We are a robotics laboratory with its own small workshop, and we study how heavy loads can be moved over broken indoor floors. We need a wheel-legged carrier robot: a flat deck on four legs that end in driven wheels, able both to roll and to walk.

1. Carry 300 kg on the open deck, rolling or walking.
2. Weigh no more than 500 kg empty.
3. Stand within 1.4 × 1.4 m, and within 1.4 m of height with the deck lowered.
4. Roll at 3 km/h or more on level floors, and turn on the spot.
5. Climb, descend and park on a 10° ramp with full load, keeping the deck level.
6. Step over or onto obstacles 120 mm high with full load, in steps of 250 mm, each in about 3 s.
7. Report the forces on each foot, for our control research.
8. Run from 48 V batteries for two hours of level rolling. Recharge in place in four hours from our 48 V, 40 A charger.
9. Stop from its side, from its rear and by radio. It must stay standing when power is lost. With flat batteries, we must still be able to lower a leg and tow the robot away.
10. Offer M12 threads on the deck for our load frames and hoist eyes.
11. Let us change one leg, or one actuator of a leg, without taking the others apart.
12. Work in dry halls at 5 to 35 °C.
13. We build two a year. This is a premium research machine: function comes before cost, but special tooling would never pay for itself.

The designer's answer:

**What the brief asks of a leg**

Laden, the robot weighs (450 + 300) × 9.81 = 7.36 kN. When it walks, one foot is in the air and a diagonal pair carries nearly everything, so a foot must bear 3.7 kN. A 10° ramp pulls with 7.36 × sin 10° = 1.28 kN. The foot must move forward, sideways and up, steer, and tilt so that it sits flat on a cross slope. It must also resist the wheel's torque. That makes six controlled motions.

**1. Six cylinders per leg, not a knee**

A jointed leg with its knee 0.25 m off the load line needs 3.7 × 0.25 = 0.92 kN m at the knee, plus more joints for steering and tilt. A telescopic column with a turntable is simpler but cannot step. I use six equal electric cylinders between a plate under the deck and a plate on the foot. They share the load, and one design is made 48 times a year. The price is 24 cylinders and their control.

**2. Joint pattern and stroke**

- The joints stand in three pairs above and three below, offset by 60°. Between joint centres a strut is 608 to 858 mm long.
- Straight up and down this gives 255 mm of travel, with the deck 985 to 1,240 mm above the floor.
- With the deck at 1,160 mm, the joint planes are 765 mm apart. A foot 160 mm off centre needs at most √(765² + 307²) = 824 mm of strut.
- The same foot lifted 150 mm needs at least 615 mm. Both lie inside the stroke.
- The legs stand on a 700 mm square, so a turn on the spot needs exactly 45° of steering. The longest strut is then 805 mm.

**3. The cylinder**

- I estimate up to 2.1 kN in a strut during a laden step, still to be tested.
- A 400 W frameless motor of 1.6 N m on a 4 mm lead screw gives 2π × 1.6 × 0.9 / 0.004 = 2.26 kN. A 10 mm lead would give 0.9 kN and fail.
- At 3,750 rpm the rod moves at 250 mm/s.
- The motor sits in line. Beside the barrel it would double the 56 mm width, and neighbouring struts start only 100 mm apart.
- A 4 N m power-off brake holds 2π × 4 / 0.004 = 6.3 kN, so the robot stays standing without power.
- The rod is a chromed C45 tube, 20 × 15 mm. Such a tube would buckle at about 15 kN even if it spanned all 858 mm.
- A 10 kN ring load cell ends each rod. Six readings give the forces and moments on the foot.

**4. Joints that come apart**

Each cardan has two yokes and a block on two crossed pins, in PTFE-lined bushes. The smaller pin passes through the larger one and is pressed into the block, so it locks both. Each joint swings ±35°.

**5. A wheel drive between two tyres**

- Twin 254 mm tyres leave 94 mm between them. A motor and planetary gearbox along the axle will not fit there: the stator alone is 74 mm long.
- A 40:1 worm lets the motor stand upright. It gives 3.8 × 40 × 0.72 = 109 N m at 75 rpm, which is 1.0 m/s.
- The ramp needs 1,280 / 4 × 0.127 = 41 N m per wheel, plus rolling drag that I estimate at under 20 N m.
- Four 0.7 N m brakes hold 4 × 0.7 × 40 / (0.61 × 0.127) = 1.45 kN through the worms, against 1.28 kN.
- With 3.7 kN on one tyre, 49 mm outside the bearing's middle, the 25 mm axle of 42CrMo4 sees about 118 MPa in plain bending; notches and fatigue are still to be worked out.
- From rest, a worm hardly turns backward. Each rim is therefore bolted to a steel hub by three screws, and with them out it turns freely on the hub for towing.

**6. A deck with a steel ring**

The deck is 20 mm aluminium with a 500 mm hole for the batteries. Across its middle only about 400 mm of plate is left. The two 34 × 50 mm sides of a steel ring below are about eight times as stiff there (2 × 34 × 50³ × 210 against 400 × 20³ × 69). The ring runs between the leg plates. Eight M12 threads near the deck's edge take load frames and hoist eyes.

**7. Power, stopping and cables**

- Two packs of 48 V, 55 Ah hang in a cage through the deck's middle, which keeps 36 kg low. They drop in from above.
- A box over each leg holds its seven servo drives and its controller board. Each leg comes off once its 15 plugs are drawn; at the left front, so is the bus lead that runs up through the leg's plate.
- Going down the ramp at 1 m/s returns at most 1,280 × 0.61 = 780 W through the worms. An 800 W braking chopper takes it if the packs cannot.
- Two buttons and the radio stop act on a safety relay, which first slows the robot and then sets all 28 brakes. A key station releases one leg's brakes, also from an outside 24 V supply.
- The wheel's cables hang down the middle of the leg with 720 mm of free length. Full stretch straight down needs about 694 mm.

**Making two a year**

- Deck, leg plates, foot plates and cage lid: laser-cut plate, then drilled, tapped or milled.
- Steel ring: flame-cut in one piece.
- Yokes, gear housings, motor housings and hoods: milled from bar or plate.
- Pins, covers, hubs, axles and rims: turned, then milled or ground where needed.
- Barrels: sawn from extruded profile, bored and honed.
- Boxes and cage: laser-cut sheet and sawn bar, folded or rolled, and welded.
- Busbar cover: printed in PA12, because its two pockets follow the bars.
- Bought: motors, screws, gear sets, bearings, brakes, encoders, tyres, drives, packs and switchgear.

**Assembly and service**

1. Lock ball nut, piston and rod together. Slide on the barrel, then the head with its bearing, fit brake and encoder, then close both ends.
2. Build the wheel drive: axle and covers first, then worm, motor, foot plate, brake, encoder and hood.
3. Bolt six struts between leg plate and foot on the bench, then fit hubs and wheels.
4. Bolt the ring to the deck. Set each leg under it on two pins and six M8 screws.
5. Fit cage, packs, power box, drive boxes and cables. The service plug goes in last.
6. Test the stops and the brake release, then set lengths and force zeros.

To change one strut, draw its three plugs. A 24 mm hole in the deck stands over each upper joint's screw, and the lower screw comes out from under the foot, with the wheel off where a tyre is in the way.

**Check against the brief**

1. 300 kg, on a load frame that clears the units on the deck, up to 221 mm high: walking isn't shown yet, as the rated 2.26 kN is only 8% above the estimated 2.1 kN in a strut. The forces over a whole step are to be worked out, then tested.
2. Mass: met, about 450 kg against 500.
3. Size: met, about 1.26 × 1.22 m standing square, and 1.21 m high when lowered, against 1.4 m each way.
4. Speed and turning: met, 1.0 m/s (3.6 km/h against 3) and 45° of steering.
5. Ramp: torque met. A level deck needs 700 × tan 10° = 123 mm between front and rear legs, which is met with the deck near mid height. Parking has 13% in hand and rests on the worm's efficiency; to be tested.
6. Steps: a leg alone can step 320 mm with 150 mm of lift; whether 250 mm remain once the deck has shifted over the other three feet is to be worked out. Lifting and lowering 150 mm take 0.6 s each at full speed; the whole step, with that shift, is to be tested laden. Passing right over an obstacle takes the wheel's 254 mm plus the obstacle's width, so a 250 mm step only goes onto it, and a later one down again.
7. Foot forces: met, by six 10 kN load cells per leg against an estimated 4.1 kN at most.
8. Charging: 110 / 40 = 2.75 h at full current, which leaves 1.25 h of the four for the taper at the end; to be timed. Level rolling takes about 1.5 kW by estimate, so 5.3 kWh lasts some 3.5 h; to be tested.
9. Stops, standing, lowering and towing: provided; to be tested. Down a laden ramp the brakes have only 1.45 − 1.28 = 0.17 kN to stop with: the stopping distance must be worked out, and the speed down ramps limited if it is too long, as brakes of more than about 1.7 kN in all could lift the trailing wheels.
10. M12 threads: met, eight.
11. Leg or strut change: met, with the deck hung from its eyes; 15 plugs and six screws free a leg, three plugs and two screws a strut.
12. Dry halls: not shown yet; motor and drive temperatures at 35 °C and the gear oil's drag at 5 °C are to be worked out and tested.
13. Tooling: no moulds or press tools. Not costed.

Trade-offs, and what stays open:

- On one tyre of a pair, a strut may see 3.1 to 4.1 kN for seconds. That is above its rating and, by estimate, only 6% below its 4.38 kN peak, so force and heating must be worked out before release.
- Full wheel torque at full speed is a 15-minute duty.
- With the rear feet brought 100 mm inward, the deck's middle lies only 38 mm inside the support triangle when a front foot lifts, so the load must be centred, or the robot could tip over. The controller must therefore find the centre of gravity from the load cells before each step, and keep the foot down unless it can shift the deck safely over the other three; the margin, and its cost in reach and step time, are to be worked out and tested before release.
- One cylinder driven far alone can make parts of a leg touch, so the controller must limit each foot's workspace; those limits are still to be set.
- Towing means taking out 24 screws.

design.py (build123d, millimetres) builds the pieces and their assembly, and ends with product, the parts list, where each made piece names the folder of its shop programs. Part 1 of 4:

FILE: design.py
"""Wheel-legged carrier: a flat deck on four parallel legs of six electric cylinders, each leg on a driven twin wheel.

x runs along the axles, forward is -y. The rear legs are the front legs turned half round.
"""

import math

from build123d import *


DECK_TOP, TYRE_D, FOOT_LIFT = 1160, 254, 70
FEET = {
    "right front": (-340, -505, TYRE_D / 2 + FOOT_LIFT),
    "left front": (345, -340, TYRE_D / 2),
    "right rear": (-345, 210, TYRE_D / 2),
    "left rear": (310, 105, TYRE_D / 2),
}

# Fits and fasteners. Every thread on a leg is locked with medium-strength adhesive.
LEAD_IN = 0.5
SPIGOT_PLAY = 0.06
RUN_PLAY = 0.04
SLIP_PLAY = 0.02
PIN_PLAY = 0.03  # f7, in a wrapped bush
PUSH_PLAY = 0.01  # g5, in a ring that is clamped
PRESS = 0.012  # added to a shaft
PRESS_BORE = 0.02  # taken off the seat of a dowel or pin
BUSH_OVERSIZE = 0.04  # of a wrapped bush over its H7 seat
WELD_GAP = 0.05
GLUE_GAP = 0.06
CLEARANCE = {3: 3.4, 4: 4.5, 5: 5.5, 6: 6.6, 8: 9, 10: 11}
PITCH = {3: 0.5, 4: 0.7, 5: 0.8, 6: 1, 8: 1.25, 10: 1.5, 12: 1.75}
CAP_HEAD = {3: 5.5, 4: 7, 5: 8.5, 6: 10, 8: 13, 10: 16}  # ISO 4762
SUNK_HEAD = 2.24  # times the thread, ISO 10642
BUTTON_HEAD = (1.9, 0.55)  # width and height, times the thread, ISO 7380
CLINCH_HOLE, CLINCH_SHANK, CLINCH_BODY = 5.4, 0.9, (7.9, 2)  # self-clinching nut M4

# Deck
DECK_D, DECK_T = 1200, 20
LOBE_AT, LOBE_R, WAIST_R = (520, 445), 110, 150
DECK_BORE, DECK_HOLE, DECK_HOLE_AT = 500, 150, 430
LEG_PITCH = 700
DOWEL_D, DOWEL_L, DOWEL_PLAY = 8, 30, 0.05
DIAMOND = (6, 11)  # the diagonals of the rhombus that the second pin of each leg is relieved to
STRUT_ACCESS = 24  # over each upper yoke screw, so that one strut can be changed
LOAD_THREAD, LOAD_HOLE_AT = 12, (550, 110)  # eight holes for the posts of a load, and for lashing or hoist eyes
SUBFRAME_T, SUBFRAME_W, SUBFRAME_CORNER = 50, 34, 20
SUBFRAME_SIDE, SUBFRAME_END = 263, 314  # from the deck's middle to its four slanted sides and its two ends
SUBFRAME_SCREW_Y, SUBFRAME_THREAD = (0, 40, 255, 297), 24

# Leg plate and joint pattern: three pairs above, three pairs below, 60 degrees apart
ARMS = (90, 210, 330)
TOP_R, TOP_PAIR = 240, 100
LOW_R, LOW_PAIR = 128, 80
LEG_PLATE_T, LEG_PLATE_REACH, LEG_PLATE_END, LEG_PLATE_CORNER = 12, 275, 170, 15
LEG_WINDOW = (100, 170, 80, 9)  # from, to, width, corner
LEG_SCREW_AT, LEG_DOWEL_AT = (230, 85), 195  # the screws stand clear of the drive boxes
SEAT_DEPTH, SEAT_PLAY = 2, 0.2

# Cardan joints
FORK_GAP, EAR_T, EAR_R, CARDAN_SWING = 28, 7, 10.5, 35
FORK_W = FORK_GAP + 2 * EAR_T
BASE_W, BASE_CORNER, BASE_THROAT, BASE_H = 44, 7, 28, 40
YOKE_THROAT, YOKE_FLANGE = 26, 8
ROD_YOKE_H, ROD_YOKE_THREAD = 46, 12
BASE_BUSH, YOKE_BUSH, BUSH_FLANGE = (12, 14, 20, 7), (8, 10, 15, 7.5), 1  # ISO 3547: bore, outside, flange, length
BLOCK_W, BLOCK_T, BLOCK_CORNER = FORK_GAP - 2 * BUSH_FLANGE - 0.1, 18, 4
PIN_D, LOCK_PIN_D = BASE_BUSH[0], YOKE_BUSH[0]
PIN_HOLE, PIN_SLOT, LOCK_PIN_TAPER = LOCK_PIN_D + 0.2, 1.5, 1.5

# Electric cylinder: 400 W frameless motor on a 14 x 4 ball screw
STROKE, SCREW_LEAD = 250, 4
BARREL_W, BARREL_CORNER, BARREL_L = 56, 7, 368
BARREL_BORE, MOTOR_D = 48, 50
GREASE_PORT, GREASE_PORT_AT = (6, 8), 72  # its plug, and its place along the barrel
TIE_PITCH, TIE_DEPTH = 42, 12
HEAD_L = 62
HEAD_SPIGOT, HEAD_FLOOR, HEAD_WALL, HEAD_NECK = 4, 42, 3, 25
ENCODER_PLUG, POWER_PLUG = (18, 48, 14, 3, 30), (22, 48, 14, 3, 30)  # diameter, length, hole behind, screw, screw pitch
PLUG_AT, PLUG_FLANGE = (11, 51), 3
PLUG_POCKET, PLUG_THREAD = 9, 10
THRUST_BEARING = (10, 30, 14.3)  # 3200, double-row angular contact
THRUST_RING, THRUST_RING_THREAD = (25, 32, 6), 8.5  # M32 x 1, and how deep the head is tapped for it
STATOR, STATOR_TURNS, STATOR_GAP, ROTOR_D = (33, 56), 4, 2, 32  # bore and length; the stack is 48 long
BRAKE, ENCODER = (MOTOR_D - SPIGOT_PLAY, 28, 20), (46, 8, 14)  # diameter, length, hub
BRAKE_SCREW_AT, BRAKE_THREAD, ENCODER_PILOT = 20, 9, (30, 2)
LEAD_HOLE, LEAD_HOLE_AT = 6, 20.5
SCREW_D, SCREW_TAIL, TAIL_RECESS = 14, 8, 14
LOCKNUT, TAIL_NUT, THREAD_SPARE = (16, 5, 10), (10, 3, 6), 1.5  # flats, height, thread; the thread on each side of a nut
NUT_D, NUT_L, NUT_NOSE, NUT_FLATS = 29, 24, 8, 27
PISTON_D, PISTON_L, PISTON_CUP, PISTON_VENT = 47, 38, 18, (4, 19)
BAND = (45, 10, 14)  # groove diameter, width, distance from the top
BUFFER_T = 2
ROD_D, ROD_OUT, CHROME = 20, 21, 0.015
ROD_GROUND = ROD_D - PIN_PLAY - 2 * CHROME  # 20 f7 once it is plated
ROD_BORE, ROD_THREAD, ROD_FLATS = 15, 12, (19, 8)
CAP_T = 9
CAP_SPIGOT, CAP_COUNTERBORE, VENT = 12, (7.5, 5), (2, 19)
BREATHER = (5, 4, 8, 4)  # thread, its length, flats, height
ROD_BUSH, WIPER = (23, 15), (28, 4)  # outside and length
WIPER_LIP, WIPER_H = (26, 1), 7  # bore and thickness of the lip that keeps the wiper in its groove
SENSOR_D, SENSOR_EYE, SENSOR_T, SENSOR_L, SENSOR_STUD = 44, 24, 16, 68, (16, 14)
SENSOR_PLUG, SENSOR_PLUG_AT = (7, 12), 12
SENSOR_LEAD, SENSOR_LOOP = 3, 18  # diameter, and the radius of its slack loop

# Along the cylinder, from the upper cardan's centre
HEAD_AT = YOKE_THROAT + YOKE_FLANGE
BARREL_AT = HEAD_AT + HEAD_L
FLOOR_AT = HEAD_AT + HEAD_FLOOR
BEARING_AT = FLOOR_AT + HEAD_WALL
JOURNAL_AT = BEARING_AT - LOCKNUT[1] - 1
ENCODER_AT = FLOOR_AT - BRAKE[1]
TAIL_NUT_AT = ENCODER_AT - ENCODER[1]
STATOR_AT = BARREL_AT + HEAD_SPIGOT + STATOR_GAP
SHOULDER_AT = STATOR_AT + STATOR[1] - STATOR_TURNS  # the stack's end; the buffer and the nut reach in between the end turns
STATOR_SEAT = SHOULDER_AT - BARREL_AT  # its depth in the barrel
CAP_AT = BARREL_AT + BARREL_L
WIPER_AT = CAP_T - WIPER_LIP[1] - WIPER[1]  # in the cap
NUT_AT = SHOULDER_AT + BUFFER_T  # rod fully in
ROD_AT = NUT_AT + NUT_L + NUT_NOSE
ROD_L = CAP_AT + CAP_T + ROD_OUT - ROD_AT
SHORTEST = ROD_AT + ROD_L + SENSOR_L + ROD_YOKE_H

# Foot, from the middle of the axle
FOOT_D, FOOT_T, FOOT_Z = 330, 20, 140
FOOT_RING, FOOT_BAR, SEAT_LAND, FOOT_CORNER = 280, 104, 36, 9
WORM_Y, WORM_RATIO, WORM_D, WORM_WHEEL_D = -63, 40, 26, 100  # module 2.5
GEAR_W, GEAR_H, GEAR_FRONT, GEAR_BACK, GEAR_CORNER = 84, 136, -105, 68, (8, 30)
GEAR_BORE, COVER_D, COVER_T, COVER_SPIGOT, COVER_BOSS, COVER_PCD = 112, 136, 5, 4, 64, 123
GEAR_BOSS, GEAR_BOSS_Z, GEAR_BOSS_EDGE = (48, 6), 28, 2  # diameter and height of the boss on its front
OIL_THREAD = 15
AXLE_BEARING, AXLE_CONE_W, AXLE_CUP_W = (25, 52, 16.25), 15, 13  # 30205, tapered rollers
AXLE_BEARING_AT, AXLE_SEAL, AXLE_SHIM = 18, (30, 42, 7), (42, 51.9, 0.5)
WORM_BEARING, WORM_BEARING_AT, WORM_SEAL = (17, 40, 12), 36, (17, 30, 7)  # 7203
WORM_SHIM, WORM_RACE = (28, 39.9, 0.5), 1.5  # DIN 988, and the depth of the bearings' ball groove
WORM_SHANK, STUB, STUB_AT, STUB_KEY = 20, (12, 20), 59, (4, 4, 14, 2.5)  # the key's width, height, length and seat
SHAFT_HUB, SHAFT_TAIL, SHAFT_HOLE = 22, 12, 24
TOP_BEARING, TOP_BEARING_SEAT = (SHAFT_TAIL, 28, 8), 6  # 6001
AXLE_D, AXLE_L, KEY, KEY_SEAT, KEY_AT = 25, 188, (8, 7), (4, 3.3), 72  # DIN 6885
GEAR_SEAT, GEAR_HUB, COLLAR = 30, 42, (36, 4)
GEAR_KEY_L, HUB_KEY_L = 28, 40  # two keys in the worm wheel and in each hub
PLUG_RING, GEAR_BREATHER = (10.2, 14, 1), (10, 8, 14, 14)  # DIN 7603
MOTOR_CORNER, MOTOR_PITCH, MOTOR_FLOOR, MOTOR_SPIGOT, MOTOR_POCKET = 6, 66, 4, (82, 8), 12
WHEEL_STATOR, WHEEL_ROTOR_D, END_TURNS = (43, 76, 74), 42, 10
WHEEL_BRAKE, WHEEL_ENCODER, WHEEL_BRAKE_SCREW_AT = (56, 20, 22), (56, 12, 18), 22  # diameter, length, hub
POST_Y, POST_T, POST_PITCH, POST_WINDOW = 34, 24, 60, (32, 40, 7)
COVER_THREAD, MOTOR_THREAD, KEEPER_THREAD, POST_THREAD, AXLE_THREAD, AMPLIFIER_THREAD = 13, 16, 10, 15, 22, 10  # depths
HOOD_D, HOOD_BORE, HOOD_H, HOOD_T, HOOD_BACK, RIB_T, RIB_PITCH, RIB_END = 78, 70, 50, 5, 48, 8, 28, 8
RIB_ROOT = 6.5  # radius of the end mill
HOOD_ROOF, WHEEL_PLUG, WHEEL_PLUG_Y, WHEEL_ENCODER_PLUG_Y = 7, (30, 60, 22, 4, 40), -40, -80
WHEEL_LEAD_HOLE, WHEEL_LEAD_AT = 14, (0, -35)
AMPLIFIER, AMPLIFIER_Y = (56, 36, 22), 85
TRACK, TYRE_W, TYRE_SHOULDER, TREAD = 150, 56, 20, (3, 2.5, 12)  # tread: groove width, depth, pitch
RIM_SEAT, RIM_D, RIM_BORE, RIM_W, RIM_FLANGE = 160, 174, 150, 46, 3  # 10 inch press-on tyre
RIM_TAPER, TYRE_BAND, BAND_PRESS = 0.8, 3, 0.1  # the seat's lead-in, and the tyre's steel band
BOSS_D, HUB_FROM, HUB_TO, SPOKES, SPOKE_W, SPOKE_T, SPOKE_CORNER = 52, 50, 95, 6, (14, 8), 14, 5.5  # the spokes narrow from the middle to the rim
HUB_D, HUB_NECK, HUB_FLANGE, FREE_PLAY = 38, 44, (94, 8), 0.2  # the play under the hub disc lets an unbolted wheel turn
WHEEL_SCREW_AT, LUG_T = 38, 6
HUB_DISC = (42, 6)
WEB_AT, RIM_FACE = HUB_TO - SPOKE_T, HUB_TO - FREE_PLAY
FOOT_TOP = FOOT_Z + FOOT_T
SPIGOT_TIP = WORM_BEARING_AT + WORM_BEARING[2] + WORM_SHIM[2]
WHEEL_STATOR_AT = GEAR_H / 2 + MOTOR_FLOOR + 1
WHEEL_ROTOR_AT = WHEEL_STATOR_AT + END_TURNS
TOP_BEARING_AT = FOOT_TOP - TOP_BEARING_SEAT
WHEEL_HUB_AT = TOP_BEARING_AT + TOP_BEARING[2]
WHEEL_ENCODER_AT = FOOT_TOP + WHEEL_BRAKE[1]
SHAFT_NUT_AT = WHEEL_ENCODER_AT + WHEEL_ENCODER[1]
SHAFT_FROM, SHAFT_THREAD_AT, SHAFT_TO = STUB_AT + 1, SHAFT_NUT_AT - 2 * THREAD_SPARE, SHAFT_NUT_AT + LOCKNUT[1] + THREAD_SPARE
STUB_KEYWAY = STUB[0] / 2 - STUB_KEY[3] + STUB_KEY[1] + 0.3  # from the axis, DIN 6885
STUB_RELIEF, STUB_RELIEF_AT = 5, SHAFT_FROM + STUB[1] - 3  # the cross hole that the keyway runs out into
TOP_CARDAN = LEG_PLATE_T - SEAT_DEPTH + BASE_H  # below the deck
LOW_CARDAN = FOOT_TOP - SEAT_DEPTH + BASE_H  # above the axle

# Drive boxes: x runs round the deck, y outward, z up from the deck
BOX_AT, BOX_W, BOX_D, BOX_H, BOX_CORNER = 515, 386, 316, 195, 22
SHEET, BEND_R, BOX_FLOOR_T, BOX_LIFT, LID_RIM, LID_PLAY = 2, 2, 4, 12, 18, 0.5
TAB_PITCH, TAB_W, TAB_L, TAB_SCREW, RELIEF = 230, 20, 20, 12, 2
BOX_FEET = [(side * x, y) for x, y in ((125, -137), (100, 40)) for side in (-1, 1)]
CABLE_WELL, WELL_Y, ENTRY_T = 110, -20, 8
STRUT_LEADS = ((5, 42, 96), (7, 30, 128))  # encoder and motor lead: diameter, radius in the well, sag under the deck
FOOT_LEADS, BUS_LEAD = ((15, 0), (6, -13), (5, 13)), (5, -44)  # motor, encoder and amplifier; diameter and place in the well
FOOT_LEAD_FREE, FOOT_LEAD_TOP, FOOT_LEAD_TURNS = 720, 130, 2  # free length, from so far under the deck
FAN, FAN_T, FAN_SCREW_PITCH, FAN_PITCH, FAN_Z = 80, 25, 71.5, 108, 95
GRILLE_RINGS, GRILLE_SLOT, GRILLE_ARC = (22, 29, 36), 4, 66
OUTLET, OUTLET_Z, OUTLET_PITCH, OUTLETS = (6, 56), 135, 14, 10  # slots on each side of the seam
GROMMET_HOLE, GROMMET_BORE, GROMMET_X, GROMMET_Z = 25, 21, 115, 75
SERVO, SERVO_Y, SERVO_PITCH, SERVO_COUNT, SERVO_SOCKETS, SERVO_SCREW_X = (36, 80, 110), 102, 46, 7, (60, 80, 100), 13
BLOCK, BLOCK_Y = (50, 44, 76), -95
BOARD, BOARD_HOLES, BOARD_Y, STANDOFF_L = (120, 70, 1.6), (112, 62), -117, 12
BOARD_PORTS = {"bus": (-52, -10), "drives": (52, 11), "forces": (0, 29), "fans": (52, -14), "brakes": (32, 29)}
TERMINAL_PITCH = 3.81
RADIO, RADIO_Y, ADAPTER, ADAPTER_Y = (100, 70, 26), -85, (110, 76, 24), 30
BOX_FLOOR = BOX_LIFT + BOX_FLOOR_T

# Battery cage, hung through the deck's middle
CAGE_W, CAGE_D, CAGE_DROP, ANGLE_BAR, TRAY_RIM = 270, 410, 355, (25, 3), 35
RAIL_Z = 165  # flat bars of the angle's size run round the packs' tops, so far above the tray's underside
FRAME, FRAME_T, FRAME_CORNER, FRAME_SCREW_PITCH = (440, 470), 4, 25, (380, 410)
PACK, PACK_PITCH, PACK_CORNER = (126, 390, 180), 128, 10
PACK_LID, PACK_SEAM = 28, 2
PACK_HANDLE, PACK_HANDLE_BAR = (90, 130, 45), 16  # the well that it lies in
PACK_PLUG_H, PACK_OUTLET, PACK_LINKS, PACK_TAPS = 12, (26, -185), (-140, -115), ((-24, -170), (-24, -95), (-48, -150))
INVERTER, INVERTER_Y = (150, 240, 66), 60
HOST, HOST_Y, HOST_SOCKET_Z, HOST_SOCKET_PITCH = (240, 160, 66), 135, 13, 44
IMU, IMU_AT = (50, 56, 26), (0, -30)
RESISTOR, RESISTOR_AT, RESISTOR_THREAD, RELAY, RELAY_AT = (160, 160, 120), 410, 10, (46, 90, 60), (-180, 40)
CONTROL_BLOCK, CONTROL_AT, EARTH_AT, EARTH_LUG = (46, 90, 50), (-180, -80), (-15, -85), (4.3, 9, 2)
MAIN_CORE, FEED_CORE = 15, 10  # 70 and 25 mm2
FEED_WAYS, SIGNAL_WAYS = ((FEED_CORE, -5.5, 0), (FEED_CORE, 5.5, 0)), ((4, -7, 0), (7, 0, 0), (4, 7, 0))  # diameter and place in a box's grommets
MAIN_BLOCK, MAIN_BLOCK_Y, LID_GROMMETS = (110, 50, 50), -130, [(-90, -185), (90, -185), (-90, -80)]
FOOT_FLANGE, FOOT_FLANGE_T = 12, 4  # of the bought units that are screwed down from above
CAGE_LID_T = 8

# Power box at the front of the deck, with the switchgear on top
POWER_BOX, POWER_BOX_Y, POWER_BOX_FOOT = (150, 220, 100), -360, 22
CHARGE_PORT, OUTLET_PORTS, RADIO_PORT = (14, 56), [(-22, 27), (14, 27)], (52, 18)  # x and z on its front
CHARGE_NOSE, CHARGE_CORNER, PORT_PLAY = (34, 12, 3), 3, 0.5
CHARGE_FLANGE, CHARGE_L, CHARGE_SCREWS = (54, 16, 7), 20, [(-22, 0), (22, 0)]  # behind the wall
CHARGE_POLES = ((7, -10), (3, 0), (7, 10))  # plus, pilot and minus: diameter and place
PANEL_SOCKET, PANEL_NUT, RADIO_HOLE = (12, 14, 17, 4), (15, 3), 12  # M12 x 1 and its length, its rim and height
CONVERTER = (100, 60, 40)
SWITCHGEAR = {"Service plug": ((50, 100, 50), (-10, 52), 0), "Isolator": ((56, 56, 24), (-2, -68), 45), "Contactor": ((44, 44, 56), (50, -70), 90),
              "Precharge relay": ((36, 26, 48), (42, 20), 90), "Charge fuse": ((24, 32, 16), (-2, -21), 0)}  # size, place, direction of its ears
LUG_W = 14  # of the ears that they are screwed down by
SERVICE_BASE, SERVICE_SHOULDER, SERVICE_GRIP = 12, 42, (34, 56, 7)  # the grip's width, length and bar
FUSE_CAP, FUSE_THREAD, FUSE_Z, FUSE_Y = (24, 14), (16, 20), 29, 24  # diameter and length; M16 x 1
ISOLATOR_BASE, ISOLATOR_DIAL, ISOLATOR_BAR = 12, (44, 17), 10
CONTACTOR_CAN, CONTACTOR_EDGE, CONTACTOR_OUTLET = 48, 6, (23, -12, 20)
POWER_GROMMET, FLOOR_ENTRY, FLOOR_ENTRY_HOLE = (40, 78), (0, -45), 50
RADIO_WAY = (5, 0, 0)  # a cable's diameter and place in its grommet
TOP_WAYS = {"converter": (5, -2, 6), "inverter": (5, -5, 0), "charge": (6, 1, -6), "pilot": (3, 6, 1)}
FLOOR_WAYS = {"minus": (5, 12, -7), "control": (6, 12, 7), "inverter": (5, 0, 14), "charge": (6, -12, 0), "radio": (5, 0, -14)}
BUSBAR, BUSBAR_HOLES = (100, 25, 5), [(-40, 0), (-10, 0), (40, 0)]
BUSBARS = (((-2, -12), 90), ((8, -82), 0))  # under the top: middle and direction
TERMINAL, TERMINAL_HOLE = (18, 14), 20  # the insulated posts that reach down to the busbars
GUARD_FROM, GUARD_TO, GUARD_WALL, GUARD_PLAY = -5, -27, 3, 1  # the busbars' cover, from the box's top
GUARD_EARS, GUARD_BOSS, GUARD_PILOT = [(-32, -12), (32, -26)], (11, 14), 3.8
STATION, STATION_AT, SUPPLY_CAP = (76, 66, 56), 558, (32, 12)  # at the deck's edge, facing outward
STATIONS = [("Stop button", -42, 0), ("Stop button", 0, -90), ("Brake release", 42, 0)]  # along the edge, and turned from the rear


UP = (Align.CENTER, Align.CENTER, Align.MIN)
DOWN = (Align.CENTER, Align.CENTER, Align.MAX)


def turned(x, y, angle):
    c, s = math.cos(math.radians(angle)), math.sin(math.radians(angle))
    return (x * c - y * s, x * s + y * c)


def corners(width, depth, at=(0, 0)):
    return [(at[0] + i * width / 2, at[1] + k * depth / 2) for i, k in ((1, 1), (-1, 1), (-1, -1), (1, -1))]


def seats(radius, pair, turn=0):
    """The six cardan seats of a plate as (x, y, angle of their arm)."""
    return [(*turned(radius, side * pair / 2, arm + turn), arm + turn) for arm in ARMS for side in (-1, 1)]


TOP_SEATS = seats(TOP_R, TOP_PAIR)
LOW_SEATS = seats(LOW_R, LOW_PAIR, 60)
LEG_SCREWS = [turned(LEG_SCREW_AT[0], side * LEG_SCREW_AT[1], arm) for arm in ARMS for side in (-1, 1)]
LEG_DOWELS = [turned(LEG_DOWEL_AT, 0, arm) for arm in ARMS[1:]]
LEGS = {name: (math.copysign(LEG_PITCH / 2, x), math.copysign(LEG_PITCH / 2, y), 180 * (y > 0)) for name, (x, y, _) in FEET.items()}
TIES = corners(TIE_PITCH, TIE_PITCH)
BRAKE_SCREWS = [(BRAKE_SCREW_AT, 0), (-BRAKE_SCREW_AT, 0)]
HEAD_PLUGS = list(zip(PLUG_AT, (ENCODER_PLUG, POWER_PLUG)))
GREASE_FACE = Rot(0, 0, 45) * Pos((BARREL_W - BARREL_CORNER) / math.sqrt(2), 0, GREASE_PORT_AT) * Rot(0, 90, 0)  # on an outer corner
PISTON_VENTS = [(PISTON_VENT[1], 0), (-PISTON_VENT[1], 0)]
COVER_SCREWS = [turned(COVER_PCD / 2, 0, 45 + 90 * k) for k in range(4)]
MOTOR_SCREWS = corners(MOTOR_PITCH, MOTOR_PITCH, (0, WORM_Y))
KEEPER_SCREWS, HOOD_SCREWS = MOTOR_SCREWS[:2], MOTOR_SCREWS[2:]  # the first two hold the drive while its hood is off
POST_SCREWS = [(POST_PITCH / 2, POST_Y), (-POST_PITCH / 2, POST_Y)]
GEAR_KEY_AT = COLLAR[1] / 2
KEYWAYS = [(AXLE_D, -KEY_AT, HUB_KEY_L), (GEAR_SEAT, GEAR_KEY_AT, GEAR_KEY_L), (AXLE_D, KEY_AT, HUB_KEY_L)]  # on both sides: seat, place, length
BOSS_FACE = Pos(0, GEAR_FRONT - GEAR_BOSS[1], GEAR_BOSS_Z) * Rot(90, 0, 0)
OIL_PLUGS = [Pos(0, GEAR_BACK) * Rot(-90, 0, 0), Pos(0, 0, -GEAR_H / 2) * Rot(180, 0, 0), BOSS_FACE]  # level, drain and filler
WHEEL_BRAKE_SCREWS = [turned(WHEEL_BRAKE_SCREW_AT, 0, arm + 60) for arm in ARMS]
WHEEL_SCREWS = [turned(WHEEL_SCREW_AT, 0, arm) for arm in ARMS]
HOOD_PLUGS = [(WHEEL_ENCODER_PLUG_Y, ENCODER_PLUG), (WHEEL_PLUG_Y, WHEEL_PLUG)]
AMPLIFIER_PLUGS = [(x / 6, y / 10) for x, y, _ in LOW_SEATS]


def half_section(*points):
    """Half of a round piece's section, from (diameter, z) corners, to be revolved about Z."""
    with BuildSketch(Plane.XZ) as section:
        Polygon(*[(d / 2, z) for d, z in points], align=None)
    return section.sketch.faces()[0]


def cut_square(width, corner, z=0, at=(0, 0)):
    """A square with its corners cut off."""
    with BuildSketch(Plane.XY.offset(z)) as square:
        with Locations(at):
            Rectangle(width, width)
        chamfer(square.vertices(), corner)
    return square.sketch


def add_round(d, z0, z1, at=((0, 0),), mode=Mode.ADD):
    with Locations(*[(x, y, min(z0, z1)) for x, y in at]):
        Cylinder(d / 2, abs(z1 - z0), align=UP, mode=mode)


def cut_round(d, z0, z1, at=((0, 0),)):
    add_round(d, z0, z1, at, Mode.SUBTRACT)


def cut_seat(d, mouth, floor, at=(0, 0)):
    """A bore along Z with a lead-in at its mouth."""
    way = math.copysign(LEAD_IN, floor - mouth)
    section = half_section((0, mouth), (d + 2 * LEAD_IN, mouth), (d, mouth + way), (d, floor), (0, floor))
    revolve(Pos(*at) * section, Axis((*at, 0), (0, 0, 1)), mode=Mode.SUBTRACT)


def add_spigot(d, root, tip, at=(0, 0)):
    """A pilot along Z with a lead-in at its tip."""
    way = math.copysign(LEAD_IN, tip - root)
    section = half_section((0, root), (d, root), (d, tip - way), (d - 2 * LEAD_IN, tip), (0, tip))
    revolve(Pos(*at) * section, Axis((*at, 0), (0, 0, 1)))


def cut_tapped(d, depth, places):
    """Blind tapped holes into the faces at places, the tap drill running three pitches deeper."""
    with Locations(*places):
        Cylinder(d / 2, depth, align=DOWN, mode=Mode.SUBTRACT)
        Cylinder((d - PITCH[d]) / 2, depth + 3 * PITCH[d], align=DOWN, mode=Mode.SUBTRACT)


def add_fork(throat, bore):
    """Two round ears about the X axis, reaching up to z = throat; their bushes go in from the gap."""
    with BuildSketch(Plane.YZ.offset(FORK_GAP / 2)) as ear:
        Circle(EAR_R)
        Rectangle(2 * EAR_R, throat, align=(Align.CENTER, Align.MIN))
        Circle(bore / 2, mode=Mode.SUBTRACT)
    for face in (ear.sketch, Rot(0, 0, 180) * ear.sketch):
        extrude(face, amount=EAR_T)
    with Locations(Plane.YZ.offset(FORK_GAP / 2), Plane.ZY.offset(FORK_GAP / 2)):
        Cone(bore / 2 + LEAD_IN, bore / 2, LEAD_IN, align=UP, mode=Mode.SUBTRACT)


def plug_screws(plug, y=0):
    return [(side * plug[4] / 2, y) for side in (-1, 1)]


def yoke_seats(places, z=0):
    """The outlines of the pockets that locate and clock the base yokes."""
    with BuildSketch(Plane.XY.offset(z)) as pockets:
        with Locations(*[Location((x, y), angle) for x, y, angle in places]):
            RectangleRounded(BASE_W + SEAT_PLAY, BASE_W + SEAT_PLAY, BASE_CORNER)
    return pockets.sketch


# Standard parts


def make_ring(bore, outside, length):
    with BuildPart() as ring:
        add_round(outside, 0, length)
        cut_round(bore, 0, length)
    return ring.part


def add_key_socket(d, top, depth):
    with BuildSketch(Plane.XY.offset(top)) as socket:
        RegularPolygon(d / 2, 6, major_radius=False)
    extrude(socket.sketch, amount=-depth, mode=Mode.SUBTRACT)


def make_cap_screw(d, length):
    with BuildPart() as screw:
        add_round(d, -length, 0)
        add_round(CAP_HEAD[d], 0, d)
        add_key_socket(0.8 * d, d, 0.55 * d)
    return screw.part


def make_sunk_screw(d, length):
    with BuildPart() as screw:
        revolve(half_section((0, 0), (SUNK_HEAD * d, 0), (d, -(SUNK_HEAD - 1) * d / 2), (d, -length), (0, -length)), Axis.Z)
        add_key_socket(0.6 * d, 0, 0.44 * d)
    return screw.part


def make_button_screw(d, length):
    width, height = (d * share for share in BUTTON_HEAD)
    with BuildPart() as screw:
        revolve(half_section((0, -length), (d, -length), (d, 0), (width, 0), (width, 0.2 * height), (0.8 * width, 0.65 * height), (0.45 * width, height), (0, height)), Axis.Z)
        add_key_socket(0.6 * d, height, 0.7 * height)
    return screw.part


def make_hexagon(flats, height, bore):
    with BuildPart() as hexagon:
        with BuildSketch():
            RegularPolygon(flats / 2, 6, major_radius=False)
        extrude(amount=height)
        cut_round(bore, 0, height)
    return hexagon.part


def make_clinch_nut():
    with BuildPart() as nut:
        add_round(CLINCH_BODY[0], 0, CLINCH_BODY[1])
        add_round(CLINCH_HOLE, -CLINCH_SHANK, 0)
        cut_round(4, -CLINCH_SHANK, CLINCH_BODY[1])
    return nut.part


def make_dowel(d, length):
    with BuildPart() as dowel:
        add_round(d, 0, length)
        chamfer(dowel.edges().filter_by(GeomType.CIRCLE), d / 10)
    return dowel.part


def make_diamond_pin():
    """Round in the leg plate; in the deck it bears on two lands only, so it clocks the leg and gives way along X, toward the round dowel."""
    with BuildPart() as pin:
        add(make_dowel(DOWEL_D, DOWEL_L))
        with BuildSketch(Plane.XY.offset(LEG_PLATE_T)):
            Circle(DOWEL_D)
            Polygon(*[turned(DIAMOND[k % 2] / 2, 0, 90 * k) for k in range(4)], align=None, mode=Mode.SUBTRACT)
        extrude(amount=DOWEL_L, mode=Mode.SUBTRACT)
    return pin.part


def make_inner_ring(bore, outside, width, groove=0):
    shoulder = bore + 0.32 * (outside - bore)
    with BuildPart() as ring:
        add(make_ring(bore, shoulder, width))
        if groove:
            revolve(half_section((shoulder, width / 4), (shoulder - 2 * groove, width / 2), (shoulder, width * 3 / 4)), Axis.Z, mode=Mode.SUBTRACT)
    return ring.part


def make_outer_ring(bore, outside, width, groove=0):
    # The outer ring in one with its recessed seals and its balls, which may reach into the inner ring's groove
    inside, land = bore + 0.32 * (outside - bore) + 0.2, outside - 0.3 * (outside - bore)
    balls = [(inside, width * 3 / 4), (inside - 2 * groove, width / 2), (inside, width / 4)] if groove else []
    with BuildPart() as ring:
        revolve(half_section((inside, 0.3), (land, 0.3), (land, 0), (outside, 0), (outside, width), (land, width), (land, width - 0.3), (inside, width - 0.3), *balls), Axis.Z)
    return ring.part


def roller_track(z):
    """The diameter of the cup's raceway."""
    return AXLE_BEARING[1] - 4 - 2 * (z - AXLE_BEARING[2] + AXLE_CUP_W) * math.tan(math.radians(14))


def make_cone():
    # The inner ring in one with its rollers and cage
    bore, rib = AXLE_BEARING[0], AXLE_BEARING[2] - AXLE_CUP_W
    with BuildPart() as cone:
        revolve(half_section((bore, 0), (GEAR_HUB - 2, 0), (roller_track(rib) - 0.2, rib), (roller_track(AXLE_CONE_W) - 0.2, AXLE_CONE_W), (bore, AXLE_CONE_W)), Axis.Z)
    return cone.part


def make_cup():
    _, outside, back = AXLE_BEARING
    front = back - AXLE_CUP_W
    with BuildPart() as cup:
        revolve(half_section((roller_track(front), front), (outside, front), (outside, back), (roller_track(back), back)), Axis.Z)
    return cup.part


def make_flanged_bush(bore, outside, flange, length):
    """z = 0 is the flange's back, which stops on the ear; its face takes the end thrust."""
    with BuildPart() as bush:
        add_round(flange, -BUSH_FLANGE, 0)
        add_round(outside + BUSH_OVERSIZE, 0, length - BUSH_FLANGE)
        cut_round(bore + SLIP_PLAY, -BUSH_FLANGE, length)
    return bush.part


def make_set_screw(d, length):
    with BuildPart() as screw:
        add_round(d, -length, 0)
        add_key_socket(d / 2, 0, d / 2)
    return screw.part


def make_breather(d, length, flats, height):
    # Without the sintered disc in its bore
    with BuildPart() as breather:
        add(make_hexagon(flats, height, VENT[0]))
        add_round(d, -length, 0)
        cut_round(VENT[0], -length, 0)
    return breather.part


def make_key(width, height, length):
    with BuildPart() as key:
        with BuildSketch(Plane.YZ):
            SlotOverall(length, width, 90)
        extrude(amount=height)
    return key.part


def make_lip_seal(shaft, outside, width):
    with BuildPart() as seal:
        revolve(half_section((shaft, 0), (shaft + 3, 0), (shaft + 3, width - 1.5), (outside - 3, width - 1.5), (outside - 3, 0), (outside, 0), (outside, width), (shaft + 1, width), (shaft, 1)), Axis.Z)
    return seal.part


# Cardan joints: each yoke has its pin along X and its foot toward +z


def make_base_yoke():
    with BuildPart() as yoke:
        with BuildSketch(Plane.XY.offset(BASE_THROAT)):
            RectangleRounded(BASE_W, BASE_W, BASE_CORNER)
        extrude(amount=BASE_H - BASE_THROAT)
        chamfer(yoke.edges().group_by(Axis.Z)[-1], LEAD_IN)
        add_fork(BASE_THROAT, BASE_BUSH[1])
        cut_round(10, BASE_THROAT, BASE_H)  # M10
    return yoke.part


def make_cylinder_yoke():
    with BuildPart() as yoke:
        extrude(cut_square(BARREL_W, BARREL_CORNER, YOKE_THROAT), amount=YOKE_FLANGE)
        add_spigot(MOTOR_D - SPIGOT_PLAY, HEAD_AT, HEAD_AT + SEAT_DEPTH)
        cut_round(TAIL_RECESS, HEAD_AT, HEAD_AT + SEAT_DEPTH)
        add_fork(YOKE_THROAT, YOKE_BUSH[1])
        cut_round(CLEARANCE[4], YOKE_THROAT, HEAD_AT, TIES)
    return yoke.part


def make_rod_yoke():
    with BuildPart() as yoke:
        with BuildSketch(Plane.XY.offset(YOKE_THROAT)):
            Rectangle(FORK_W, 2 * EAR_R)
        extrude(amount=ROD_YOKE_H - YOKE_THROAT)
        chamfer(yoke.edges().filter_by(Axis.Y).group_by(Axis.Z)[-1], FORK_W / 2 - EAR_R)
        add_fork(YOKE_THROAT, YOKE_BUSH[1])
        cut_round(10, YOKE_THROAT, ROD_YOKE_H)  # M10
    return yoke.part


def make_cross_block():
    with BuildPart() as block:
        extrude(cut_square(BLOCK_W, BLOCK_CORNER, -BLOCK_T / 2), amount=BLOCK_T)
        for face, d in ((Plane.YZ, PIN_D), (Plane.XZ, LOCK_PIN_D - PRESS_BORE)):
            with Locations(face.offset(BLOCK_W / 2)):
                CounterSinkHole(d / 2, d / 2 + LEAD_IN, BLOCK_W, 90)
    return block.part


def make_cross_pin():
    """The lock pin passes through it and keeps it in the block; the slot in its end lies along that hole, to clock it by."""
    with BuildPart() as pin:
        Cylinder((PIN_D - PIN_PLAY) / 2, FORK_W)
        chamfer(pin.edges().filter_by(GeomType.CIRCLE), LEAD_IN)
        with Locations(Plane.XZ):
            Hole(PIN_HOLE / 2)
        with Locations((0, 0, FORK_W / 2)):
            Box(PIN_SLOT, PIN_D, PIN_SLOT, align=DOWN, mode=Mode.SUBTRACT)
    return pin.part


def make_lock_pin():
    """As long as the fork is wide: a flat ram presses it until it stops on the ear. Its taper finds the cross pin's hole."""
    journal, end, seat = LOCK_PIN_D - PIN_PLAY, FORK_W / 2, BLOCK_W / 2 - LEAD_IN
    half = [(0, end), (journal - 2 * LEAD_IN, end), (journal, end - LOCK_PIN_TAPER), (journal, seat), (LOCK_PIN_D, seat)]
    with BuildPart() as pin:
        revolve(half_section(*half, *[(d, -z) for d, z in half[::-1]]), Axis.Z)
    return pin.part


# Electric cylinder: z runs from the head toward the rod's end


def make_head():
    """Centres the brake, holds the thrust bearing under a threaded ring, and carries both sockets on its -y face."""
    seat, top, ring = HEAD_FLOOR + HEAD_WALL, HEAD_L + HEAD_SPIGOT, THRUST_RING[1]
    with BuildPart() as head:
        extrude(cut_square(BARREL_W, BARREL_CORNER), amount=HEAD_L)
        add_spigot(MOTOR_D - SPIGOT_PLAY, HEAD_L, top)
        cut_seat(MOTOR_D, 0, HEAD_FLOOR)
        cut_round(HEAD_NECK, HEAD_FLOOR, seat)
        cut_round(THRUST_BEARING[1], seat, top)
        cut_seat(ring - 1, top, top - THRUST_RING_THREAD - THREAD_SPARE)
        cut_round(ring, top - THRUST_RING_THREAD, top)  # M32 x 1
        cut_round(CLEARANCE[4], 0, HEAD_L, TIES)
        cut_round(LEAD_HOLE, HEAD_FLOOR, top, [(0, -LEAD_HOLE_AT)])
        cut_round(3, HEAD_FLOOR, HEAD_L, BRAKE_SCREWS)  # M3
        cut_round(CLEARANCE[3], HEAD_FLOOR + BRAKE_THREAD, top, BRAKE_SCREWS)
        face = Plane.XZ.offset(BARREL_W / 2)
        for z, plug in HEAD_PLUGS:
            with Locations(face * Pos(0, z)):
                Cylinder(plug[2] / 2, PLUG_POCKET, align=DOWN, mode=Mode.SUBTRACT)
            cut_tapped(plug[3], PLUG_THREAD, [face * Pos(*at) for at in plug_screws(plug, z)])
    return head.part


def make_barrel():
    """The stator stops on a shoulder. With the rod out, the port opens onto the bare screw, to grease it."""
    with BuildPart() as barrel:
        extrude(cut_square(BARREL_W, BARREL_CORNER), amount=BARREL_L)
        cut_seat(BARREL_BORE, BARREL_L, 0)
        cut_seat(MOTOR_D, 0, STATOR_SEAT)
        cut_tapped(4, TIE_DEPTH, [Pos(x, y, z) * Rot(180 * (z == 0), 0, 0) for x, y in TIES for z in (0, BARREL_L)])
        with Locations(GREASE_FACE):
            Hole(GREASE_PORT[0] / 2, BARREL_W / 2)  # M6
    return barrel.part


def make_front_cap():
    """z = 0 is the face that bears on the barrel. The wiper's groove lies behind a lip, which the bush passes through."""
    with BuildPart() as cap:
        extrude(cut_square(BARREL_W, BARREL_CORNER), amount=CAP_T)
        add_spigot(BARREL_BORE - SPIGOT_PLAY, 0, -CAP_SPIGOT)
        cut_round(ROD_D + 1, -CAP_SPIGOT, CAP_T)
        cut_seat(ROD_BUSH[0], WIPER_AT, WIPER_AT - ROD_BUSH[1])
        cut_round(WIPER[0], WIPER_AT, WIPER_AT + WIPER[1])
        cut_seat(WIPER_LIP[0], CAP_T, WIPER_AT)
        cut_round(VENT[0], -CAP_SPIGOT, CAP_T, [(0, -VENT[1])])
        cut_tapped(BREATHER[0], BREATHER[1] + THREAD_SPARE, [Pos(0, -VENT[1], CAP_T)])
        with Locations(*[(x, y, CAP_T) for x, y in TIES]):
            CounterBoreHole(CLEARANCE[4] / 2, CAP_COUNTERBORE[0] / 2, CAP_COUNTERBORE[1], CAP_T)
    return cap.part


def make_wiper():
    """A snap-in wiper: it is folded into the groove, where its heel lies behind the cap's lip."""
    (outside, heel), (neck, lip) = WIPER, WIPER_LIP
    with BuildPart() as wiper:
        revolve(half_section((ROD_D + 1, 0), (outside, 0), (outside, heel), (neck, heel), (neck, heel + lip), (ROD_D + 1, WIPER_H), (ROD_GROUND, WIPER_H), (ROD_D + 1, heel)), Axis.Z)
    return wiper.part


def make_piston():
    """The ball nut's nose and the rod screw into one M20 x 1 thread and lock against each other."""
    groove, width, at = BAND
    with BuildPart() as piston:
        revolve(half_section((ROD_D, 0), (PISTON_D - 2, 0), (PISTON_D, 1), (PISTON_D, at), (groove, at), (groove, at + width), (PISTON_D, at + width),
                             (PISTON_D, PISTON_L - 1), (PISTON_D - 2, PISTON_L), (ROD_D, PISTON_L)), Axis.Z)
        cut_seat(NUT_D + 0.5, 0, PISTON_CUP)
        cut_round(PISTON_VENT[0], 0, PISTON_L, PISTON_VENTS)
    return piston.part


def make_rod():
    """A tube, threaded M20 x 1 for the piston and tapped M16 x 1 for the force sensor; all its threads are locked with adhesive."""
    flats, length = ROD_FLATS
    with BuildPart() as rod:
        add_spigot(ROD_D, ROD_THREAD + THREAD_SPARE, 0)
        add_spigot(ROD_GROUND, ROD_THREAD, ROD_L)
        cut_round(ROD_BORE, 0, ROD_L)
        cut_round(SENSOR_STUD[0], ROD_L - SENSOR_STUD[1] - 3, ROD_L)
        with Locations(*[(side * (flats + ROD_D) / 2, 0, ROD_L) for side in (-1, 1)]):
            Box(ROD_D, ROD_D, length, align=DOWN, mode=Mode.SUBTRACT)
    return rod.part


def make_ball_screw():
    """z = 0 is the shoulder under the rotor. A nut clamps the brake's and the encoder's hubs on the tail's flat, against the journal."""
    journal, tail, tip = (z - SHOULDER_AT for z in (JOURNAL_AT, TAIL_NUT_AT + THREAD_SPARE, TAIL_NUT_AT - TAIL_NUT[1] - THREAD_SPARE))
    end, seat = BUFFER_T + NUT_L + NUT_NOSE + STROKE, BEARING_AT + 1 - SHOULDER_AT
    with BuildPart() as screw:
        add_round(SCREW_D, 0, end)  # without its ball track
        add_round(THRUST_BEARING[0] - PUSH_PLAY, seat, 0)
        add_round(LOCKNUT[2], journal, seat)
        add_round(SCREW_TAIL, tail, journal)
        add_round(TAIL_NUT[2], tip, tail)
        with Locations((SCREW_TAIL - 0.5, 0, tail)):
            Box(SCREW_TAIL, SCREW_TAIL, journal - tail, align=UP, mode=Mode.SUBTRACT)
    return screw.part


def make_ball_nut():
    """The spanner flats stand above the piston."""
    with BuildPart() as nut:
        add_round(NUT_D, 0, NUT_L)
        add_round(ROD_D, NUT_L, NUT_L + NUT_NOSE)
        cut_round(SCREW_D + 0.1, 0, NUT_L + NUT_NOSE)
        with GridLocations(NUT_FLATS + NUT_D, 0, 2, 1):
            Box(NUT_D, NUT_D, NUT_L - PISTON_CUP, align=UP, mode=Mode.SUBTRACT)
    return nut.part


def make_stator(bore, outside, length, end_turns):
    """The lamination stack with the end turns of its winding."""
    with BuildPart() as stator:
        add_round(outside - GLUE_GAP, end_turns, length - end_turns)
        add_round(outside - 5, 0, length)
        cut_round(bore, 0, length)
    return stator.part


def make_rotor():
    """Its hub is clamped between the screw's shoulder (z = 0) and the thrust bearing."""
    with BuildPart() as rotor:
        add_round(THRUST_BEARING[0] + 5, BEARING_AT + THRUST_BEARING[2] - SHOULDER_AT, 0)
        add_round(ROTOR_D, 2 * STATOR_TURNS - STATOR[1], 0)
        cut_round(THRUST_BEARING[0] + RUN_PLAY, BEARING_AT - SHOULDER_AT, 0)
    return rotor.part


def add_disc_case(d, length, hub, screws, screw):
    """The fixed part of a brake or a hollow-shaft encoder, with a flat at +y where the leads pass."""
    add_round(d, 0, length)
    cut_round(hub + 1, 0, length)
    cut_round(CLEARANCE[screw], 0, length, screws)
    with Locations((0, d * 7 / 8, 0)):
        Box(d, d, length, align=UP, mode=Mode.SUBTRACT)


def make_brake(size, screws, screw, on_bearing=False):
    """It is centred by its outside or on a bearing's outer ring, and its own recess centres the encoder."""
    with BuildPart() as brake:
        add_disc_case(*size, screws, screw)
        cut_round(ENCODER_PILOT[0], size[1] - ENCODER_PILOT[1], size[1])
        if on_bearing:
            cut_round(TOP_BEARING[1] + SLIP_PLAY, 0, TOP_BEARING[2] - TOP_BEARING_SEAT)
    return brake.part


def make_encoder(size, screws, screw):
    pilot, depth = ENCODER_PILOT
    with BuildPart() as encoder:
        add_disc_case(*size, screws, screw)
        add_round(pilot - RUN_PLAY, LEAD_IN - depth, 0)
        cut_round(pilot - 5, -depth, 1)
    return encoder.part


def make_flat_hub(d, length, shaft):
    """The turning part of a brake or encoder, on the flat of its shaft."""
    with BuildPart() as hub:
        with BuildSketch():
            Circle(d / 2)
            Circle((shaft + RUN_PLAY) / 2, mode=Mode.SUBTRACT)
            with Locations((shaft / 2 + RUN_PLAY / 2, 0)):
                Rectangle(1, shaft * 0.6)
        extrude(amount=length)
    return hub.part


def make_thrust_ring():
    bore, d, height = THRUST_RING
    with BuildPart() as ring:
        add(make_ring(*THRUST_RING))
        with Locations((0, 0, height)):
            Box(d - 3, 3, 2, align=DOWN, mode=Mode.SUBTRACT)  # for a peg spanner
    return ring.part


def make_plug(size):
    """A keyed flange socket with its plug mated. It is wired outside, on slack leads, and then screwed down on z = 0."""
    d, length, hole, screw, pitch = size
    with BuildPart() as plug:
        revolve(half_section((0, LEAD_IN - PLUG_FLANGE), (hole - 0.2, LEAD_IN - PLUG_FLANGE), (hole - 0.2, 0), (d - 2, 0), (d - 2, 10), (d, 10), (d, length / 2), (d - 2, length / 2),
                             (d - 2, length - 8), (d - 7, length), (0, length)), Axis.Z)
        with BuildSketch():
            SlotOverall(pitch + 2.5 * screw, 3 * screw)
        extrude(amount=PLUG_FLANGE)
        cut_round(CLEARANCE[screw], 0, PLUG_FLANGE, plug_screws(size))
    return plug.part


def make_force_sensor():
    """A proving ring between two studs; z = 0 bears on the rod's end."""
    (stud, stud_l), eye = SENSOR_STUD, SENSOR_L - SENSOR_D / 2 - 2
    with BuildPart() as sensor:
        add_round(ROD_D - 1, 0, SENSOR_L)
        add_round(stud, -stud_l, 0)
        add_round(10, SENSOR_L, SENSOR_L + ROD_YOKE_THREAD)
        with BuildSketch(Plane.XZ):
            with Locations((0, eye)):
                Circle(SENSOR_D / 2)
        extrude(amount=SENSOR_T / 2, both=True)
        with Locations(Plane.XZ * Pos(0, eye)):
            Hole(SENSOR_EYE / 2)
        with Locations(Plane.XZ * Pos(0, SENSOR_PLUG_AT)):
            Cylinder(SENSOR_PLUG[0] / 2, ROD_D / 2 + SENSOR_PLUG[1], align=UP)  # its socket, with the lead's plug mated
    return sensor.part


def leg_plate_outline():
    start, end, width, corner = LEG_WINDOW
    with BuildSketch() as window:
        Polygon((start, -width / 6), (end, -width / 2), (end, width / 2), (start, width / 6), align=None)
        fillet(window.vertices(), corner)
    with BuildSketch() as outline:
        Polygon(*[turned(LEG_PLATE_REACH, side * LEG_PLATE_END / 2, arm) for arm in ARMS for side in (-1, 1)], align=None)
        fillet(outline.vertices(), LEG_PLATE_CORNER)
        Circle(DECK_HOLE / 2, mode=Mode.SUBTRACT)
        for k in range(6):
            add(window.sketch, rotation=ARMS[0] + 60 * k, mode=Mode.SUBTRACT)
    return outline.sketch

def make_leg_plate():
    """z = 0 is its underside, where the six base yokes sit."""
    with BuildPart() as plate:
        extrude(leg_plate_outline(), amount=LEG_PLATE_T, dir=(0, 0, 1))
        extrude(yoke_seats(TOP_SEATS), amount=SEAT_DEPTH, mode=Mode.SUBTRACT)
        with Locations(*[(x, y, LEG_PLATE_T) for x, y, _ in TOP_SEATS]):
            CounterSinkHole(CLEARANCE[10] / 2, SUNK_HEAD * 5, LEG_PLATE_T, 90)
        cut_round(8, 0, LEG_PLATE_T, LEG_SCREWS)  # M8
        cut_round(DOWEL_D - PRESS_BORE, 0, LEG_PLATE_T, LEG_DOWELS)
    return plate.part


# Foot: built about the middle of the axle, the worm and its motor toward -y


def foot_windows():
    with BuildSketch() as windows:
        Circle(FOOT_RING / 2)
        Rectangle(FOOT_BAR, FOOT_D, mode=Mode.SUBTRACT)
        with Locations(*[(x, y) for x, y, _ in LOW_SEATS]):
            Circle(SEAT_LAND, mode=Mode.SUBTRACT)
    with BuildSketch() as largest:
        add(windows.sketch.faces().sort_by(SortBy.AREA)[-2:])
        offset(amount=-FOOT_CORNER)
        offset(amount=FOOT_CORNER)
    return largest.sketch


def make_foot_plate():
    """A ring with a bar across it; the bar is also the motor's end shield, and holds its upper bearing."""
    with BuildPart() as plate:
        add_round(FOOT_D, FOOT_Z, FOOT_TOP)
        extrude(Pos(0, 0, FOOT_Z) * foot_windows(), amount=FOOT_T, dir=(0, 0, 1), mode=Mode.SUBTRACT)
        extrude(yoke_seats(LOW_SEATS, FOOT_TOP), amount=-SEAT_DEPTH, mode=Mode.SUBTRACT)
        with Locations(*[Pos(x, y, FOOT_Z) * Rot(180, 0, 0) for x, y, _ in LOW_SEATS]):
            CounterSinkHole(CLEARANCE[10] / 2, SUNK_HEAD * 5, FOOT_T, 90)
        cut_seat(MOTOR_SPIGOT[0], FOOT_Z, FOOT_Z + MOTOR_POCKET, (0, WORM_Y))
        cut_round(SHAFT_HOLE, FOOT_Z, FOOT_TOP, [(0, WORM_Y)])
        cut_seat(TOP_BEARING[1], FOOT_TOP, TOP_BEARING_AT, (0, WORM_Y))
        cut_round(WHEEL_LEAD_HOLE, FOOT_Z, FOOT_TOP, [WHEEL_LEAD_AT])
        cut_round(4, FOOT_Z, FOOT_TOP, [(x, y + WORM_Y) for x, y in WHEEL_BRAKE_SCREWS])  # M4
        cut_tapped(4, AMPLIFIER_THREAD, [Pos(x, y, FOOT_TOP) for x, y in flange_screws(AMPLIFIER, (0, AMPLIFIER_Y))])
        cut_round(CLEARANCE[6], FOOT_Z, FOOT_TOP, MOTOR_SCREWS)
        cut_round(CLEARANCE[8], FOOT_Z, FOOT_TOP, POST_SCREWS)
    return plate.part


def gear_outline():
    """Seen along the axle."""
    with BuildSketch() as side:
        with Locations(((GEAR_FRONT + GEAR_BACK) / 2, 0)):
            Rectangle(GEAR_BACK - GEAR_FRONT, GEAR_H)
        chamfer(side.vertices().group_by(Axis.Y)[0].sort_by(Axis.X)[0], GEAR_CORNER[0])
        chamfer(side.vertices().group_by(Axis.Y)[0].sort_by(Axis.X)[-1], GEAR_CORNER[1])
    return side.sketch


def make_gear_housing():
    """An oil bath, filled to the axle through the round boss on its smooth front. Its front corners are cut like the motor housing's."""
    top, floor = GEAR_H / 2, -WORM_BEARING_AT - WORM_BEARING[2]
    with BuildPart() as housing:
        extrude(Plane.YZ * gear_outline(), amount=GEAR_W / 2, both=True)
        with BuildSketch():
            with Locations((-GEAR_W / 2, GEAR_FRONT), (GEAR_W / 2, GEAR_FRONT)):
                RegularPolygon(MOTOR_CORNER, 4)
        extrude(amount=top, both=True, mode=Mode.SUBTRACT)
        with Locations(BOSS_FACE):
            Cylinder(GEAR_BOSS[0] / 2, GEAR_BOSS[1], align=DOWN)
        chamfer(housing.edges().group_by(Axis.Y)[0], GEAR_BOSS_EDGE)
        for face in (Plane.YZ, Plane.ZY):
            with Locations(face.offset(GEAR_W / 2)):
                CounterSinkHole(GEAR_BORE / 2, GEAR_BORE / 2 + LEAD_IN, GEAR_W / 2, 90)
            cut_tapped(5, COVER_THREAD, [face.offset(GEAR_W / 2) * Pos(*at) for at in COVER_SCREWS])
        cut_seat(WORM_BEARING[1], top, floor, (0, WORM_Y))  # H7, so that the shim can set both bearings
        cut_round(WORM_SEAL[1], floor - 2, floor, [(0, WORM_Y)])
        cut_tapped(6, MOTOR_THREAD, [Pos(x, y, top) for x, y in HOOD_SCREWS])
        cut_tapped(6, KEEPER_THREAD, [Pos(x, y, top) for x, y in KEEPER_SCREWS])
        cut_tapped(8, POST_THREAD, [Pos(x, y, top) for x, y in POST_SCREWS])
        with Locations(*OIL_PLUGS, Pos(0, 0, top)):
            Hole(GEAR_BREATHER[0] / 2, OIL_THREAD)  # M10
        with Locations(BOSS_FACE):
            Hole((GEAR_BREATHER[0] - PITCH[10]) / 2, top / 2)  # on into the worm's bore
    return housing.part


def make_gear_cover():
    """z runs outward along the axle. Its flange is set on liquid gasket, and keeps the oil in. It slides over the bearing's cup, and bears on it through a shim."""
    face, seat = GEAR_W / 2, AXLE_BEARING_AT + AXLE_BEARING[2] + AXLE_SHIM[2]
    with BuildPart() as cover:
        add_round(COVER_D, face, face + COVER_T)
        add_spigot(GEAR_BORE - SPIGOT_PLAY, face, face - COVER_SPIGOT)
        add_spigot(COVER_BOSS, face - COVER_SPIGOT, AXLE_BEARING_AT)
        cut_seat(AXLE_BEARING[1], AXLE_BEARING_AT, seat)
        cut_seat(AXLE_SEAL[1], seat, face + COVER_T - 2)
        cut_round(AXLE_SEAL[0] + 4, seat, face + COVER_T)
        cut_round(CLEARANCE[5], face, face + COVER_T, COVER_SCREWS)
    return cover.part


def make_motor_housing():
    """Its lower spigot holds the seal, and bears on the worm's upper bearing through a shim."""
    bottom, tip, top = GEAR_H / 2, SPIGOT_TIP, FOOT_Z + MOTOR_SPIGOT[1]
    with BuildPart() as housing:
        extrude(cut_square(GEAR_W, MOTOR_CORNER, bottom), amount=FOOT_Z - bottom)
        add_spigot(WORM_BEARING[1] - SPIGOT_PLAY, bottom, tip)
        add_spigot(MOTOR_SPIGOT[0] - SPIGOT_PLAY, FOOT_Z, top)
        cut_seat(WHEEL_STATOR[1], top, WHEEL_ROTOR_AT)
        cut_round(WHEEL_STATOR[1] - 3, bottom + MOTOR_FLOOR, top)
        cut_seat(WORM_SEAL[1], tip, tip + WORM_SEAL[2] + 2)
        cut_round(SHAFT_HOLE, tip, top)
        cut_round(CLEARANCE[6], bottom, FOOT_Z, corners(MOTOR_PITCH, MOTOR_PITCH))
    return housing.part


def make_post():
    with BuildPart() as post:
        with BuildSketch(Plane.XZ):
            with Locations((0, (GEAR_H / 2 + FOOT_Z) / 2)):
                Rectangle(GEAR_W, FOOT_Z - GEAR_H / 2)
                RectangleRounded(*POST_WINDOW, mode=Mode.SUBTRACT)
        extrude(amount=POST_T / 2, both=True)
        cut_round(CLEARANCE[8], GEAR_H / 2, FOOT_Z, [(x, 0) for x, _ in POST_SCREWS])
    return post.part


def hood_flange():
    with BuildSketch() as flange:
        with Locations((0, (GEAR_FRONT + HOOD_BACK) / 2)):
            Rectangle(GEAR_W, HOOD_BACK - GEAR_FRONT)
        chamfer(flange.vertices(), MOTOR_CORNER)
    return flange.sketch


def hood_body():
    """The cup and its two ribs from above, with the end mill's radius in the corners."""
    with BuildSketch() as body:
        with Locations((0, WORM_Y)):
            Circle(HOOD_D / 2)
            with GridLocations(RIB_PITCH, 0, 2, 1):
                Rectangle(RIB_T, HOOD_BACK - WORM_Y, align=(Align.CENTER, Align.MIN))
        fillet([v for v in body.vertices() if WORM_Y + 1 < v.Y < HOOD_BACK - 1], RIB_ROOT)
    return body.sketch


def make_hood():
    """Covers the wheel's brake and encoder, carries their sockets, and stiffens the foot plate with two ribs; z = 0 lies on the plate."""
    with BuildPart() as hood:
        extrude(hood_flange(), amount=HOOD_T)
        extrude(hood_body(), amount=HOOD_H)
        with BuildSketch(Plane.YZ):
            Polygon((HOOD_BACK, RIB_END), (HOOD_BACK, HOOD_H), (WORM_Y + HOOD_D / 2, HOOD_H), align=None)
        extrude(amount=HOOD_D / 2, both=True, mode=Mode.SUBTRACT)
        cut_round(HOOD_BORE, 0, HOOD_H - HOOD_ROOF, [(0, WORM_Y)])
        for y, plug in HOOD_PLUGS:
            cut_round(plug[2], 0, HOOD_H, [(0, y)])
            cut_round(plug[3], 0, HOOD_H, plug_screws(plug, y))  # tapped
        cut_round(CLEARANCE[6], 0, HOOD_T, HOOD_SCREWS)
        cut_round(CAP_HEAD[6] + 1, 0, HOOD_T, KEEPER_SCREWS)
        cut_round(CLEARANCE[8], 0, HOOD_T, POST_SCREWS)
    return hood.part


def cut_keyway(radius, at, length, width):
    """On the +x side, or the -x side if radius is negative, its floor at radius."""
    with BuildSketch(Plane.YZ.offset(radius)) as keyway:
        with Locations((0, at)):
            SlotOverall(length, width, 90)
    extrude(keyway.sketch, amount=math.copysign(2 * width, radius), mode=Mode.SUBTRACT)


def make_worm():
    """The input shaft of a size 63 reducer, with its keyed stub. Only the upper bearing is pressed on, so that it can be drawn out."""
    journal, seat, width = WORM_BEARING[0], WORM_BEARING_AT, WORM_BEARING[2]
    with BuildPart() as worm:
        add_spigot(journal - PUSH_PLAY, -seat, -seat - width)
        add_round(WORM_SHANK, -seat, seat)
        add_round(WORM_D - 0.4, -WORM_D, WORM_D)  # the thread, at its pitch diameter
        add_round(journal + PRESS, seat, seat + width)
        add_spigot(journal, seat, STUB_AT)
        add_spigot(STUB[0] - SLIP_PLAY, STUB_AT, STUB_AT + STUB[1])
        cut_keyway(STUB[0] / 2 - STUB_KEY[3], STUB_AT + STUB[1] / 2, STUB_KEY[2], STUB_KEY[0])
    return worm.part
